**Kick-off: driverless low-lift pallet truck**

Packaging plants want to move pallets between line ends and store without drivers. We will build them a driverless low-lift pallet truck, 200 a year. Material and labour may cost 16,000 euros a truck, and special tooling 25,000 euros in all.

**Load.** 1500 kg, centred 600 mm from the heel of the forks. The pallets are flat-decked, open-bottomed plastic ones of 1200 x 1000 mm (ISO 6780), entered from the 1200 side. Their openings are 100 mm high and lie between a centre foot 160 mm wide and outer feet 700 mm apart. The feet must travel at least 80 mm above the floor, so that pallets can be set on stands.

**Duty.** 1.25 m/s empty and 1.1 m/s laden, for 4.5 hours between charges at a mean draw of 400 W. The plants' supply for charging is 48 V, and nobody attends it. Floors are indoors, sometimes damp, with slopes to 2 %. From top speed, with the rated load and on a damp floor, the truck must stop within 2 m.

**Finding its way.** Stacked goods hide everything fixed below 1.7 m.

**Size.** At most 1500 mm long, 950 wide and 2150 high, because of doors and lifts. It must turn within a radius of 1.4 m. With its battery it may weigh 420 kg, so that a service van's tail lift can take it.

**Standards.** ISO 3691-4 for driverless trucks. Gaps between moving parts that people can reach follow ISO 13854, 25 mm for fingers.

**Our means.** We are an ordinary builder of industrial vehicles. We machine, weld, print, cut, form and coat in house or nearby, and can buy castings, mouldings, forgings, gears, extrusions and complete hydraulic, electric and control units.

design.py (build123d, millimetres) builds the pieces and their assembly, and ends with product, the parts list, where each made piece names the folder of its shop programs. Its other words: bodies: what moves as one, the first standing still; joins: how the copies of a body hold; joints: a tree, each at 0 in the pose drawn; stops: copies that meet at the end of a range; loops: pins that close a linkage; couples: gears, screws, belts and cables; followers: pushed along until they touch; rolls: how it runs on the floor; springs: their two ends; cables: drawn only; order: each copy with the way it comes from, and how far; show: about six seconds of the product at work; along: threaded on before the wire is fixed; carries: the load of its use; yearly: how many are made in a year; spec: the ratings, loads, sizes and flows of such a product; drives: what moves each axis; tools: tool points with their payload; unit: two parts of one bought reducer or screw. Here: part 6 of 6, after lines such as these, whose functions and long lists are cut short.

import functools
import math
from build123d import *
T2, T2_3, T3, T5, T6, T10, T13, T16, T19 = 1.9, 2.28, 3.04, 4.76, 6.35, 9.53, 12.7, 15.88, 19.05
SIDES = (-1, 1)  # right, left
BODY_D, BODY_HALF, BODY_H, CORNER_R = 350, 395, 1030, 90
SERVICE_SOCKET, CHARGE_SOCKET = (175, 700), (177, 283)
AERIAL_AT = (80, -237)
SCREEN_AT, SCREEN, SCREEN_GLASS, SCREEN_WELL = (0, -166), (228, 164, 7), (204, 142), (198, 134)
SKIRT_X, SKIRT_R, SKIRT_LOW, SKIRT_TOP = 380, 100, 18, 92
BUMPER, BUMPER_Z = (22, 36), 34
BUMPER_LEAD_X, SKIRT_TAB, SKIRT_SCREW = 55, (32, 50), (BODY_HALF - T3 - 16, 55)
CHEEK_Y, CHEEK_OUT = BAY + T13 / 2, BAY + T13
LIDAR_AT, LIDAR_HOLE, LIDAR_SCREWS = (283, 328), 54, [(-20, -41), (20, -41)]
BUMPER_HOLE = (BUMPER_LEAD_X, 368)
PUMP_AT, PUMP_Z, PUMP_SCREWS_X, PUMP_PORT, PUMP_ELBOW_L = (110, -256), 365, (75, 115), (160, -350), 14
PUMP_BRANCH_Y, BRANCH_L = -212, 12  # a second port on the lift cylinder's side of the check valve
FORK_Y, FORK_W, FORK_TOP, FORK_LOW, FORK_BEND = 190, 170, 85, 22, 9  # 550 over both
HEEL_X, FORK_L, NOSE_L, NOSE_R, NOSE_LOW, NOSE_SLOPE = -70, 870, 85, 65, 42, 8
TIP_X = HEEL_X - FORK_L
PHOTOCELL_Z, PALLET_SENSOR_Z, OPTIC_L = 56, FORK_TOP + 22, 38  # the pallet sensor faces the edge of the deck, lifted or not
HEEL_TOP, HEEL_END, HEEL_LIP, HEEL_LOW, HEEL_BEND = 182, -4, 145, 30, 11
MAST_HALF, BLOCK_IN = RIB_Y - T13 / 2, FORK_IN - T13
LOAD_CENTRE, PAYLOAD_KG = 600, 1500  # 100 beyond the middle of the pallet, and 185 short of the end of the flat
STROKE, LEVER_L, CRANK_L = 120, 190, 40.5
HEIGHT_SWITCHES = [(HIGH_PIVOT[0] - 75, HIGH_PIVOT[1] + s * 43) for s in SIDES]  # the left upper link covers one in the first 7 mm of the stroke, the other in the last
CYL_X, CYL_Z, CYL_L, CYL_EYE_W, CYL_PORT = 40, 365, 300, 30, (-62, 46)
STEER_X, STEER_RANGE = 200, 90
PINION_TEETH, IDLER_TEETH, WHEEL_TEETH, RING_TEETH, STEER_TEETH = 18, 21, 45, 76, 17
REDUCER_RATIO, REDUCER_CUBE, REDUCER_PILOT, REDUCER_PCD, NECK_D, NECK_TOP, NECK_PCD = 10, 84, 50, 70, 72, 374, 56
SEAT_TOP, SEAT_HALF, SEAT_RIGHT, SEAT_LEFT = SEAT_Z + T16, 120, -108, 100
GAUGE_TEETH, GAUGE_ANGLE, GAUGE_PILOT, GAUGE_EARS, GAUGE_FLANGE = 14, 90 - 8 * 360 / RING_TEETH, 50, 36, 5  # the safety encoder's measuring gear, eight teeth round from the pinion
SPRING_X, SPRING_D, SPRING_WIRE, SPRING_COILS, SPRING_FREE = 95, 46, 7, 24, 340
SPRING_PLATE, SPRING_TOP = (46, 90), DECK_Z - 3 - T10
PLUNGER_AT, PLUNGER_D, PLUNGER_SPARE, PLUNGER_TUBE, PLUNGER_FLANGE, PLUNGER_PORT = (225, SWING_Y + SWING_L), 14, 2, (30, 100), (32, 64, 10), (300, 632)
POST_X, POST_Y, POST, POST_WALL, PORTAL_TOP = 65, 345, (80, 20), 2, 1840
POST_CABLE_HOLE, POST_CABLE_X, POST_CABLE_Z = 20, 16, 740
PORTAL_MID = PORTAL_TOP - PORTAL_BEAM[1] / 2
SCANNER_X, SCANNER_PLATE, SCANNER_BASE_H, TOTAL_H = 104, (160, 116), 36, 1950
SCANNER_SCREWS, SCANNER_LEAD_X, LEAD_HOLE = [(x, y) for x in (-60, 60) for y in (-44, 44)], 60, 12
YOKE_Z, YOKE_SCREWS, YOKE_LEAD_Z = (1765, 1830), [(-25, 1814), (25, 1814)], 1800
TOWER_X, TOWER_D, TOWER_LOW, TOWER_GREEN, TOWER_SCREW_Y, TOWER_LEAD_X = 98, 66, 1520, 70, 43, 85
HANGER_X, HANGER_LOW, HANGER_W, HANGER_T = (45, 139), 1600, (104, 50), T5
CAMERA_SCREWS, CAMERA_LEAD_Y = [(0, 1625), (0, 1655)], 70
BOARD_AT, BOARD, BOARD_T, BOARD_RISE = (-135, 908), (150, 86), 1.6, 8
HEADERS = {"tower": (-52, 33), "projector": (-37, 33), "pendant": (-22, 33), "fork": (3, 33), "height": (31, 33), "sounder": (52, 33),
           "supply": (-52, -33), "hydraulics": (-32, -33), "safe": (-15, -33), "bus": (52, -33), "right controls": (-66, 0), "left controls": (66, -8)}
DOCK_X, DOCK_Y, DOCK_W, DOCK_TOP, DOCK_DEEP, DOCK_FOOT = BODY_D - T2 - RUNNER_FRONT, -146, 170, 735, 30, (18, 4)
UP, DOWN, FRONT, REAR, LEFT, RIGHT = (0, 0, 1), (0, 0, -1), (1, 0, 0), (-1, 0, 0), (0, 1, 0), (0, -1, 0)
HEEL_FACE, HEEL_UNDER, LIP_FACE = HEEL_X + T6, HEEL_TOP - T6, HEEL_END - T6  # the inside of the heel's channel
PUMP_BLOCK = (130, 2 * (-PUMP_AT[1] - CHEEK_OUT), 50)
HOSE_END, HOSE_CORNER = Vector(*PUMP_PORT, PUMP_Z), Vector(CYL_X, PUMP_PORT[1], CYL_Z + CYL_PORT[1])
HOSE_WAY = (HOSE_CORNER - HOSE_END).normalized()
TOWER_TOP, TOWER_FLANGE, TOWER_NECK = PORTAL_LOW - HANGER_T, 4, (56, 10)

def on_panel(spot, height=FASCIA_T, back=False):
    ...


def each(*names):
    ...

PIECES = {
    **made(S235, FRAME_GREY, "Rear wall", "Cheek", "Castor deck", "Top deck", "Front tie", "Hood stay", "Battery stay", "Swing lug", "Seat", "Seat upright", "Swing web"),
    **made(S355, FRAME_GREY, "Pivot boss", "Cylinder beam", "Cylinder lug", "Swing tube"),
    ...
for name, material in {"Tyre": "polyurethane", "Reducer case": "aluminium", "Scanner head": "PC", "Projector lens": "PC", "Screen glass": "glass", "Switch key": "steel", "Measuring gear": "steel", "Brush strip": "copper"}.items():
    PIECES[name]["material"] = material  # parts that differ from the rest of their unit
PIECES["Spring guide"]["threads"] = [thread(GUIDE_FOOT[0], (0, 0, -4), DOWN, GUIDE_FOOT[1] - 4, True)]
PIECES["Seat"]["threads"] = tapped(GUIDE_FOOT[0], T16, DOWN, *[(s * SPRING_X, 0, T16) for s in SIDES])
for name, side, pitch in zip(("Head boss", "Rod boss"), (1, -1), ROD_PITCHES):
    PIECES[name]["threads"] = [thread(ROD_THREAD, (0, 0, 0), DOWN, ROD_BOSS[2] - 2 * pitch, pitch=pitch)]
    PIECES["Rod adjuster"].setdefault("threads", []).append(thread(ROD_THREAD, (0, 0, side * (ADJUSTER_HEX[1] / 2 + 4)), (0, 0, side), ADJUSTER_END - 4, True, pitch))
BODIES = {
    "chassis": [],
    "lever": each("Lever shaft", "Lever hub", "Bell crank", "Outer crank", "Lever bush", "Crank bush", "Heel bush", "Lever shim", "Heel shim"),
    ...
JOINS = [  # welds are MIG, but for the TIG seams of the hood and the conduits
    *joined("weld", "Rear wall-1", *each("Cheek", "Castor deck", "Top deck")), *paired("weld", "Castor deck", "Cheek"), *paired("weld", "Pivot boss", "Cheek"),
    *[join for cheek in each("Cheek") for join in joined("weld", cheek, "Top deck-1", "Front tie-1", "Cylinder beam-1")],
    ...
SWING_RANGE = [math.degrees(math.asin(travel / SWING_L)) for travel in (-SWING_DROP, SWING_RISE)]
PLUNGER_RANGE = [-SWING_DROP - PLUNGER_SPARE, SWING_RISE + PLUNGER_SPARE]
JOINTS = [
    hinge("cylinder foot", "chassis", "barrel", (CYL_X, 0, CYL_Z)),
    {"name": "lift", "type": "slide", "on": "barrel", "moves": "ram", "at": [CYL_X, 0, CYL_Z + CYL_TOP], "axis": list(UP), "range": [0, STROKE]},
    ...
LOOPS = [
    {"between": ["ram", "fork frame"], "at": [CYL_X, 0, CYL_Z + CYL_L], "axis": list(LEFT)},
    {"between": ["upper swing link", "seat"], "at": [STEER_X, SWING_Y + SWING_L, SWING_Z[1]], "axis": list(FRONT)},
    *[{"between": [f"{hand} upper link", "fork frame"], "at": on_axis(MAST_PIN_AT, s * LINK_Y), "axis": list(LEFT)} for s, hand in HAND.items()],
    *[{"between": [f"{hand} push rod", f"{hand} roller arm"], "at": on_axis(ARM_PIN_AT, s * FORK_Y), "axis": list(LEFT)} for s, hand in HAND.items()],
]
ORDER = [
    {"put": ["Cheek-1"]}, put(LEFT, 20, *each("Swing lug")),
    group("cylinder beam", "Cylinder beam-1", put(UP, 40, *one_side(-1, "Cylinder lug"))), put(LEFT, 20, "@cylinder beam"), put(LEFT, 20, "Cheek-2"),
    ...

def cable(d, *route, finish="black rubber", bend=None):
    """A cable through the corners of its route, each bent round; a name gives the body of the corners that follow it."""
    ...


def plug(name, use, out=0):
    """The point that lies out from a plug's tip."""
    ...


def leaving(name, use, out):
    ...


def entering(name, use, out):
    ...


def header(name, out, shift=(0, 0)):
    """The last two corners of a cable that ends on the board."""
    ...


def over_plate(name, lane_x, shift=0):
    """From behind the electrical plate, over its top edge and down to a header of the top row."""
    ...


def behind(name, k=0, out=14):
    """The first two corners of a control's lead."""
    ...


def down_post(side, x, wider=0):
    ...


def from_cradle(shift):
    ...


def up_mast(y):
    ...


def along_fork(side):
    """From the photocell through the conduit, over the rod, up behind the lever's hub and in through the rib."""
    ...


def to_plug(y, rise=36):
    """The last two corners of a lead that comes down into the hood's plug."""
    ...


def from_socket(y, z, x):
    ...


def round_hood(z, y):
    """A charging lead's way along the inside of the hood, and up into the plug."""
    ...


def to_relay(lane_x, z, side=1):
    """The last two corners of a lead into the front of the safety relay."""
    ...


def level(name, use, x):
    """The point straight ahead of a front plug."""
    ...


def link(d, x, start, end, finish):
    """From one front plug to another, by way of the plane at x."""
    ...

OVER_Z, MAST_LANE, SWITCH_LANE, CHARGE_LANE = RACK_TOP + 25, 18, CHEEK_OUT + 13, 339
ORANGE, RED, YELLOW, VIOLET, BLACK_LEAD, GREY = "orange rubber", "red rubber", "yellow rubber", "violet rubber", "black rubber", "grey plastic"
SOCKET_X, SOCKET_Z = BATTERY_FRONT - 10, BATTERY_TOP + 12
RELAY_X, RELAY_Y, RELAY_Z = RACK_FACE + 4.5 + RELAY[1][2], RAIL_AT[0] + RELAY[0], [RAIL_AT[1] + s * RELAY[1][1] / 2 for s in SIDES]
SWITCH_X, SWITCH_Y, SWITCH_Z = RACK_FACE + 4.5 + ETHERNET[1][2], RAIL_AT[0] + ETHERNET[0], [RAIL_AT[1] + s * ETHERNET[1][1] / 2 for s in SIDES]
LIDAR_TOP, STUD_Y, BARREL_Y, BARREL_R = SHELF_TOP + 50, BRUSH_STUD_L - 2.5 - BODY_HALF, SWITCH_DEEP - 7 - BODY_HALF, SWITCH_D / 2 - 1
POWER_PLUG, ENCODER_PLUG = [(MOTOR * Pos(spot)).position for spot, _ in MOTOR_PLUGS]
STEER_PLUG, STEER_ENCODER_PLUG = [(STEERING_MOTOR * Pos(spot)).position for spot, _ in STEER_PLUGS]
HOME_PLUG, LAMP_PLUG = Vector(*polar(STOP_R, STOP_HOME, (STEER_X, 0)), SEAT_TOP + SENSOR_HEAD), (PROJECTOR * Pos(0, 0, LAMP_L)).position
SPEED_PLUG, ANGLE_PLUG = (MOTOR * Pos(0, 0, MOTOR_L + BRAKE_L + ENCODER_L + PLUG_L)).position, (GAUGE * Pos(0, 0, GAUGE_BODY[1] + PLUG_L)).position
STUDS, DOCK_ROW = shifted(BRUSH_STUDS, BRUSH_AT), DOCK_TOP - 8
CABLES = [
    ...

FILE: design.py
    cable(12, plug("Branch fuses", "pump"), level("Branch fuses", "pump", 226), (226, -150, 692), (266, -262, 692), (266, -262, PUMP_Z + 125), (PUMP_AT[0] + 96, -262, PUMP_Z + 125), finish=ORANGE),
    cable(6, plug("Fuse holder", "control"), level("Fuse holder", "control", 238), (238, 165, 817), level("Converter", "in", 238), plug("Converter", "in"), finish=ORANGE),
    link(7, 230, ("Fuse holder", "charge plus"), ("Charge relay", "plus"), RED), link(7, 220, ("Fuse holder", "charge minus"), ("Charge relay", "minus"), BLACK_LEAD),
    *[cable(7, level("Charge relay", use, DOCK_X - DOCK_DEEP), plug("Charge relay", use), finish=finish) for use, finish in (("strip plus", RED), ("strip minus", BLACK_LEAD))],
    cable(7, *from_socket(-110, 712, 256), (276, 60, 716), level("Fuse holder", "socket", 276), plug("Fuse holder", "socket"), finish=ORANGE),
    # motors; the traction motor's two bow round its brake, with slack for full lock at full drop
    cable(12, "turntable", POWER_PLUG, POWER_PLUG + (0, 0, 30), POWER_PLUG + (-70, -35, 80), "chassis", *entering("Traction drive", "motor", 80), finish=ORANGE),
    cable(6, "turntable", ENCODER_PLUG, ENCODER_PLUG + (0, 0, 30), ENCODER_PLUG + (55, 20, 85), "chassis", *entering("Traction drive", "encoder", 100), finish="green rubber"),
    cable(7, "seat", STEER_PLUG, STEER_PLUG + (65, 0, 0), "chassis", (305, 140, 570), (258, 140, 635), *entering("Steering drive", "motor", 84), finish=ORANGE),
    cable(6, "seat", STEER_ENCODER_PLUG, STEER_ENCODER_PLUG + (34, 0, 0), "chassis", (274, 124, 580), (252, 124, 630), *entering("Steering drive", "encoder", 78), finish="green rubber"),
    cable(4, "seat", HOME_PLUG, HOME_PLUG + (0, 0, 85), "chassis", (285, 100, 500), (246, 132, 610), *entering("Steering drive", "home", 69)),
    # 24 V and the stop circuit
    cable(5, *leaving("Converter", "board", 22), *header("supply", 58)),
    cable(5, *leaving("Converter", "controller", 30), (204, -100, 876), *entering("Controller", "supply", 24)),
    cable(4, *leaving("Converter", "relay", 13), (146, RELAY_Y - 12, 861), (146, RELAY_Y - 12, RELAY_Z[1])),
    cable(3, (154, RELAY_Y + 14, RELAY_Z[1]), (154, RELAY_Y + 14, 840), (154, SWITCH_Y + 4, 840), (154, SWITCH_Y + 4, SWITCH_Z[1])),
    cable(5, (170, RELAY_Y + 10, RELAY_Z[0]), (170, RELAY_Y + 10, 680), (170, 60, 680), (184, 196, 680), (142.3, 192, 740), *entering("Contactor", "coil", 22), finish=YELLOW),
    cable(6, plug("Traction drive", "safety"), level("Traction drive", "safety", 250), *to_relay(250, 773), finish=YELLOW),
    cable(6, plug("Steering drive", "safety"), level("Steering drive", "safety", 250), *to_relay(250, 788), finish=YELLOW),
    cable(4, (200, RELAY_Y, RELAY_Z[1]), (200, RELAY_Y, 848), (186, -160, 848), *header("safe", 40), finish=YELLOW),
    cable(5, *from_socket(-226, DOCK_ROW, 266), *to_relay(246, 745), finish=YELLOW),
    cable(4, (BUMPER_LEAD_X, -BODY_HALF, BUMPER_Z), (BUMPER_LEAD_X, -BUMPER_HOLE[1], BUMPER_Z), (BUMPER_LEAD_X, -BUMPER_HOLE[1], 450), (273, -336, 620), (273, -336, 755), *to_relay(248, 755, -1), finish=YELLOW),
    cable(6, (LIDAR_AT[0], -LIDAR_AT[1], LIDAR_TOP), (LIDAR_AT[0], -LIDAR_AT[1], 772), *to_relay(250, 772, -1), finish=YELLOW),
    cable(6, (*LIDAR_AT, LIDAR_TOP), (*LIDAR_AT, 780), (250, 240, 803), *to_relay(250, 803), finish=YELLOW),
    cable(6, "turntable", SPEED_PLUG, SPEED_PLUG + (0, 0, 22), "chassis", (STEER_X + 13, 0, 640), (STEER_X + 13, 0, 683), (246, -26, 683), (244, -26, 780.5), *to_relay(244, 780.5, -1), finish=YELLOW),
    cable(6, "seat", ANGLE_PLUG, ANGLE_PLUG + (0, 0, 25), "chassis", (318, 106, 500), (318, 112, 580), (266, 128, 635), (266, 128, 759), *to_relay(258, 759), finish=YELLOW),
    # buses
    cable(4, *leaving("Controller", "bus", 20), *entering("Steering drive", "bus in", 26), finish=VIOLET),
    cable(3, *leaving("Steering drive", "bus out", 12), *entering("Traction drive", "bus in", 12), finish=VIOLET),
    cable(4, *leaving("Traction drive", "bus out", 27), *header("bus", 53), finish=VIOLET),
    cable(4, (SOCKET_X - 40, 245, SOCKET_Z), (104, 245, SOCKET_Z), (102, 222, 645), (102, 222, 1010), *entering("Controller", "battery", 50), finish=VIOLET),
    cable(3, *leaving("Controller", "charging", 22), (182, -40, 900), (182, -56, 868), (178, -95, 835), (178, -95, 780), *entering("Charge relay", "enable", 16)),
    cable(5, (162, SWITCH_Y, SWITCH_Z[1]), (162, SWITCH_Y, 853), (162, -66, 853), *entering("Controller", "network", 28), finish=GREY),
    cable(5, (180, RELAY_Y - 10, RELAY_Z[1]), (180, RELAY_Y - 10, 843), (180, SWITCH_Y, 843), (180, SWITCH_Y, SWITCH_Z[1]), finish=GREY),
    # from the hood's socket
    *[cable(5, *from_socket(y, DOCK_ROW, 250), (226, SWITCH_Y, z), (SWITCH_X, SWITCH_Y, z), finish=GREY) for y, z in ((-214, 742), (-202, 756))],
    cable(5, *from_socket(-186, DOCK_ROW, 216), (216, -196, 850), *header("right controls", 50)),
    cable(3, *from_socket(-155, DOCK_ROW, 202), *entering("Converter", "key", 28)),
    cable(5, *from_socket(-96, DOCK_ROW, 224), (224, -90, 850), *header("left controls", 60)),
    cable(5, *from_socket(-84, DOCK_ROW, 232), (226, -70, 848), *entering("Controller", "screen", 36), finish=GREY),
    cable(3, *from_socket(-74, DOCK_ROW, 226), (216, -60, 860), (214, -45, 892), *entering("Controller", "aerial", 28)),
    # in the hood, to its plug
    *[cable(7, (x, STUD_Y, z + 4), (x, STUD_Y, high), *round_hood(high, y), finish=finish) for (x, z), high, y, finish in zip(STUDS, (245, 230), (-212, -203), (RED, BLACK_LEAD))],
    cable(7, (CHARGE_SOCKET[0] + BARREL_R, BARREL_Y, CHARGE_SOCKET[1]), (230, BARREL_Y, CHARGE_SOCKET[1]), *round_hood(CHARGE_SOCKET[1], -221), finish=ORANGE),
    cable(5, (SERVICE_SOCKET[0] + BARREL_R, BARREL_Y, SERVICE_SOCKET[1]), (300, BARREL_Y, SERVICE_SOCKET[1]), (332, -320, SERVICE_SOCKET[1]), (332, DOCK_Y - DOCK_W / 2, SERVICE_SOCKET[1]), finish=GREY),
    cable(3, *behind("Key switch", out=22), (300, -240, 790), *to_plug(-228)), cable(5, *behind("Data port", out=20), *to_plug(-214), finish=GREY),
    cable(3, *behind("Power lamp"), *to_plug(-198)), cable(3, *behind("Fault lamp"), *to_plug(-184)), cable(3, *behind("Selector", out=16), *to_plug(-168)),
    cable(3, (AERIAL_AT[0] + BARREL_R, AERIAL_AT[1], BODY_H - 26), (160, AERIAL_AT[1], BODY_H - 26), on_panel((-150, -80), -14).position, *to_plug(-150)),
    cable(5, on_panel((-60, SCREEN_AT[1] - SCREEN_WELL[1] / 2), -18).position, on_panel((-60, -258), -18).position, *to_plug(-124), finish=GREY),
    cable(3, *behind("Selector", 1, 16), on_panel((130, -272), -20).position, *to_plug(-104, 46)),
    cable(5, *behind("Stop button", out=20), on_panel((250, -215), -40).position, on_panel((150, -284), -20).position, *to_plug(-88), finish=YELLOW),
    cable(4, *behind("Start button", out=18), on_panel((220, -296), -20).position, *to_plug(-72, 24), finish=YELLOW),
    # portal
    cable(6, (SCANNER_LEAD_X, 0, PORTAL_TOP + T6), (SCANNER_LEAD_X, 0, PORTAL_MID), (POST_X - POST_CABLE_X, 280, PORTAL_MID + 3), *down_post(1, POST_X - POST_CABLE_X, 3), (POST_X - POST_CABLE_X, 270, POST_CABLE_Z - 3), (55, 240, 1000),
          *entering("Controller", "scanner", 40), finish=GREY),
    cable(5, (150, HANGER_W[1] / 2, 1655), (150, 50, 1655), (TOWER_LEAD_X, CAMERA_LEAD_Y, 1672), (TOWER_LEAD_X, CAMERA_LEAD_Y, PORTAL_MID), *down_post(1, POST_X + POST_CABLE_X),
          (POST_X + POST_CABLE_X, 270, POST_CABLE_Z), (68, 180, 1002), *entering("Controller", "camera", 42)),
    cable(5, (TOWER_LEAD_X, 0, TOWER_TOP), (TOWER_LEAD_X, 0, PORTAL_MID), *down_post(-1, 83.7), (83.7, -285, POST_CABLE_Z), *over_plate("tower", 114)),
    cable(5, LAMP_PLUG, (160, 0, YOKE_LEAD_Z), (77, 0, YOKE_LEAD_Z), (77, -120, PORTAL_MID), *down_post(-1, 78.3), (78.3, -270, POST_CABLE_Z), *over_plate("projector", 108)),
    cable(3.5, *from_cradle(-2), (POST_X - POST_CABLE_X - 2, -280, POST_CABLE_Z), *over_plate("pendant", 47)),
    cable(3.5, *from_cradle(2), (POST_X - POST_CABLE_X + 2, -308, POST_CABLE_Z), (POST_X, -308, 803), (246, -308, 803), *to_relay(246, 803, -1), finish=YELLOW),
    # forks and lift
    cable(4, *along_fork(-1), *over_plate("fork", 64, -7.5), bend=12.5),
    cable(4, "fork frame", (HEEL_FACE + OPTIC_L, 0, PALLET_SENSOR_Z), (HEEL_END - 4, 0, PALLET_SENSOR_Z), (HEEL_END, 30 - MAST_HALF, HEEL_TOP), *up_mast(9 - MAST_HALF), *over_plate("fork", 72)),
    cable(4, *along_fork(1), (80, 80, OVER_Z), *over_plate("fork", 80, 7.5), bend=12.5),
    *[cable(4, (x - 6, SWITCH_LANE, z), (lane, SWITCH_LANE, z), (lane, SWITCH_LANE, OVER_Z), *over_plate("height", lane, s * 3.75)) for (x, z), lane, s in zip(HEIGHT_SWITCHES, (92, 102), SIDES)],
    cable(3, *leaving("Sounder", "in", 27), (176, 200, 975), (176, BOARD_AT[0] + HEADERS["sounder"][0], 975), *header("sounder", 38)),
    cable(5, (PUMP_AT[0] + PUMP_BLOCK[0] / 2 + 48, -243, PUMP_Z), (274, -243, PUMP_Z), (274, -243, 708), (206, -196, 708), (206, -172, 840), *header("hydraulics", 66)),
    cable(12, "barrel", (CYL_X, CYL_PORT[0], HOSE_CORNER.Z), "chassis", HOSE_CORNER, HOSE_END + HOSE_WAY * PUMP_ELBOW_L, bend=75),  # hose EN 857 1SC DN 6, 225 bar, at its least bend radius
    cable(8, (PLUNGER_AT[0] + PLUNGER_TUBE[0] / 2 + BRANCH_L, PLUNGER_AT[1], PLUNGER_PORT[1]), *[(PLUNGER_PORT[0], y, PLUNGER_PORT[1]) for y in (PLUNGER_AT[1], -CHEEK_OUT - 40)],
          (PLUNGER_PORT[0], PUMP_BRANCH_Y, PUMP_Z), (PUMP_AT[0] + PUMP_BLOCK[0] / 2 + BRANCH_L, PUMP_BRANCH_Y, PUMP_Z), bend=40),  # hose DN 4, 325 bar
]

product = {
    "name": "Driverless low-lift pallet truck",
    "yearly": 200,
    "pieces": PIECES, "bodies": BODIES, "joins": JOINS, "joints": JOINTS, "loops": LOOPS, "cables": CABLES, "order": ORDER,
    "stops": [{"joint": "lift", "at": 0, "between": ["Cylinder rod-1", "Cylinder barrel-1"]}, {"joint": "lift", "at": STROKE, "between": ["Cylinder rod-1", "Cylinder barrel-1"]},
              *[{"joint": joint, "at": turn * angle, "between": pair} for joint, turn in (("suspension", 1), ("upper swing link", 1), ("seat", -1))
                for angle, pair in zip(SWING_RANGE, (["Guide washer-1", "Top deck-1"], ["Spring guide-1", "Spring plate-1"]))],
              *[{"joint": "wheel pressure", "at": end, "between": ["Plunger-1", "Plunger barrel-1"]} for end in PLUNGER_RANGE]],
    "followers": [{"joint": "wheel pressure", "between": ["Plunger-1", "Swing tube-4"], "toward": -1}],
    "couples": [{"follows": "steering pinion", "drive": "steering", "ratio": -RING_TEETH / STEER_TEETH, "between": ["Steering pinion-1", "Steering gear-1"]},
                {"follows": "measuring gear", "drive": "steering", "ratio": -RING_TEETH / GAUGE_TEETH, "between": ["Measuring gear-1", "Steering gear-1"]},
                {"follows": "idler", "drive": "traction", "ratio": -WHEEL_TEETH / IDLER_TEETH, "between": ["Idler gear-1", "Wheel gear-1"]},
                {"follows": "drive pinion", "drive": "idler", "ratio": -IDLER_TEETH / PINION_TEETH, "between": ["Drive pinion-1", "Idler gear-1"]},
                {"follows": "traction rotor", "drive": "drive pinion", "ratio": REDUCER_RATIO, "between": ["Reducer input-1", "Reducer output-1"], "unit": True}],
    "springs": [{"copy": copy, "from": ["seat", [STEER_X + s * SPRING_X, 0, SEAT_TOP]], "to": ["chassis", [STEER_X + s * SPRING_X, 0, SPRING_TOP]]} for s, copy in zip(SIDES, each("Drive spring"))],
    "rolls": {"along": list(FRONT), "wheels": [["traction", "Tyre-1"], ["right roller", "Load roller-1"], ["left roller", "Load roller-2"], ["right castor wheel", "Castor wheel-1"], ["left castor wheel", "Castor wheel-2"]],
              "driven_by": "traction"},
    "drives": [  # 3.2 N m x 25 x 0.9; 0.64 N m x 179 x 0.83; 19.6 cm2 at 100 bar, where the relief valve opens
        {"joint": "traction", "by": ["Traction motor-1", "Traction rotor-1"], "rated": 72, "peak": 215, "speed": 720, "brake": True},
        {"joint": "steering", "by": ["Steering motor-1", "Steering shaft-1"], "rated": 95, "peak": 280, "speed": 90},
        {"joint": "lift", "by": ["Cylinder barrel-1", "Cylinder rod-1"], "rated": 19600, "peak": 19600, "speed": 35, "brake": True}],  # its brake is the pack's check valve
    "tools": [{"on": "Fork-1", "at": [HEEL_X - LOAD_CENTRE, 0, FORK_TOP], "payload_kg": PAYLOAD_KG}],
    "carries": [{"on": each("Fork"), "newtons": PAYLOAD_KG * 9.81}],
    "show": [{"move": {"traction": -400}, "seconds": 1.5}, {"move": {"lift": STROKE}, "seconds": 2}, {"light": True, "seconds": 0.3}, {"move": {"traction": 300}, "seconds": 2},
             {"move": {"steering": STEER_RANGE}, "seconds": 1}, {"move": {"steering": 0}, "seconds": 1}, {"move": {"lift": 0}, "seconds": 1.5}],
    "spec": {"grams": 375000,
             "size": [SKIRT_X + BUMPER[0] - TIP_X, 2 * (BODY_HALF + BUMPER[0]), TOTAL_H], "volts": 48, "watts": 400, "run_hours": 4.5},
}
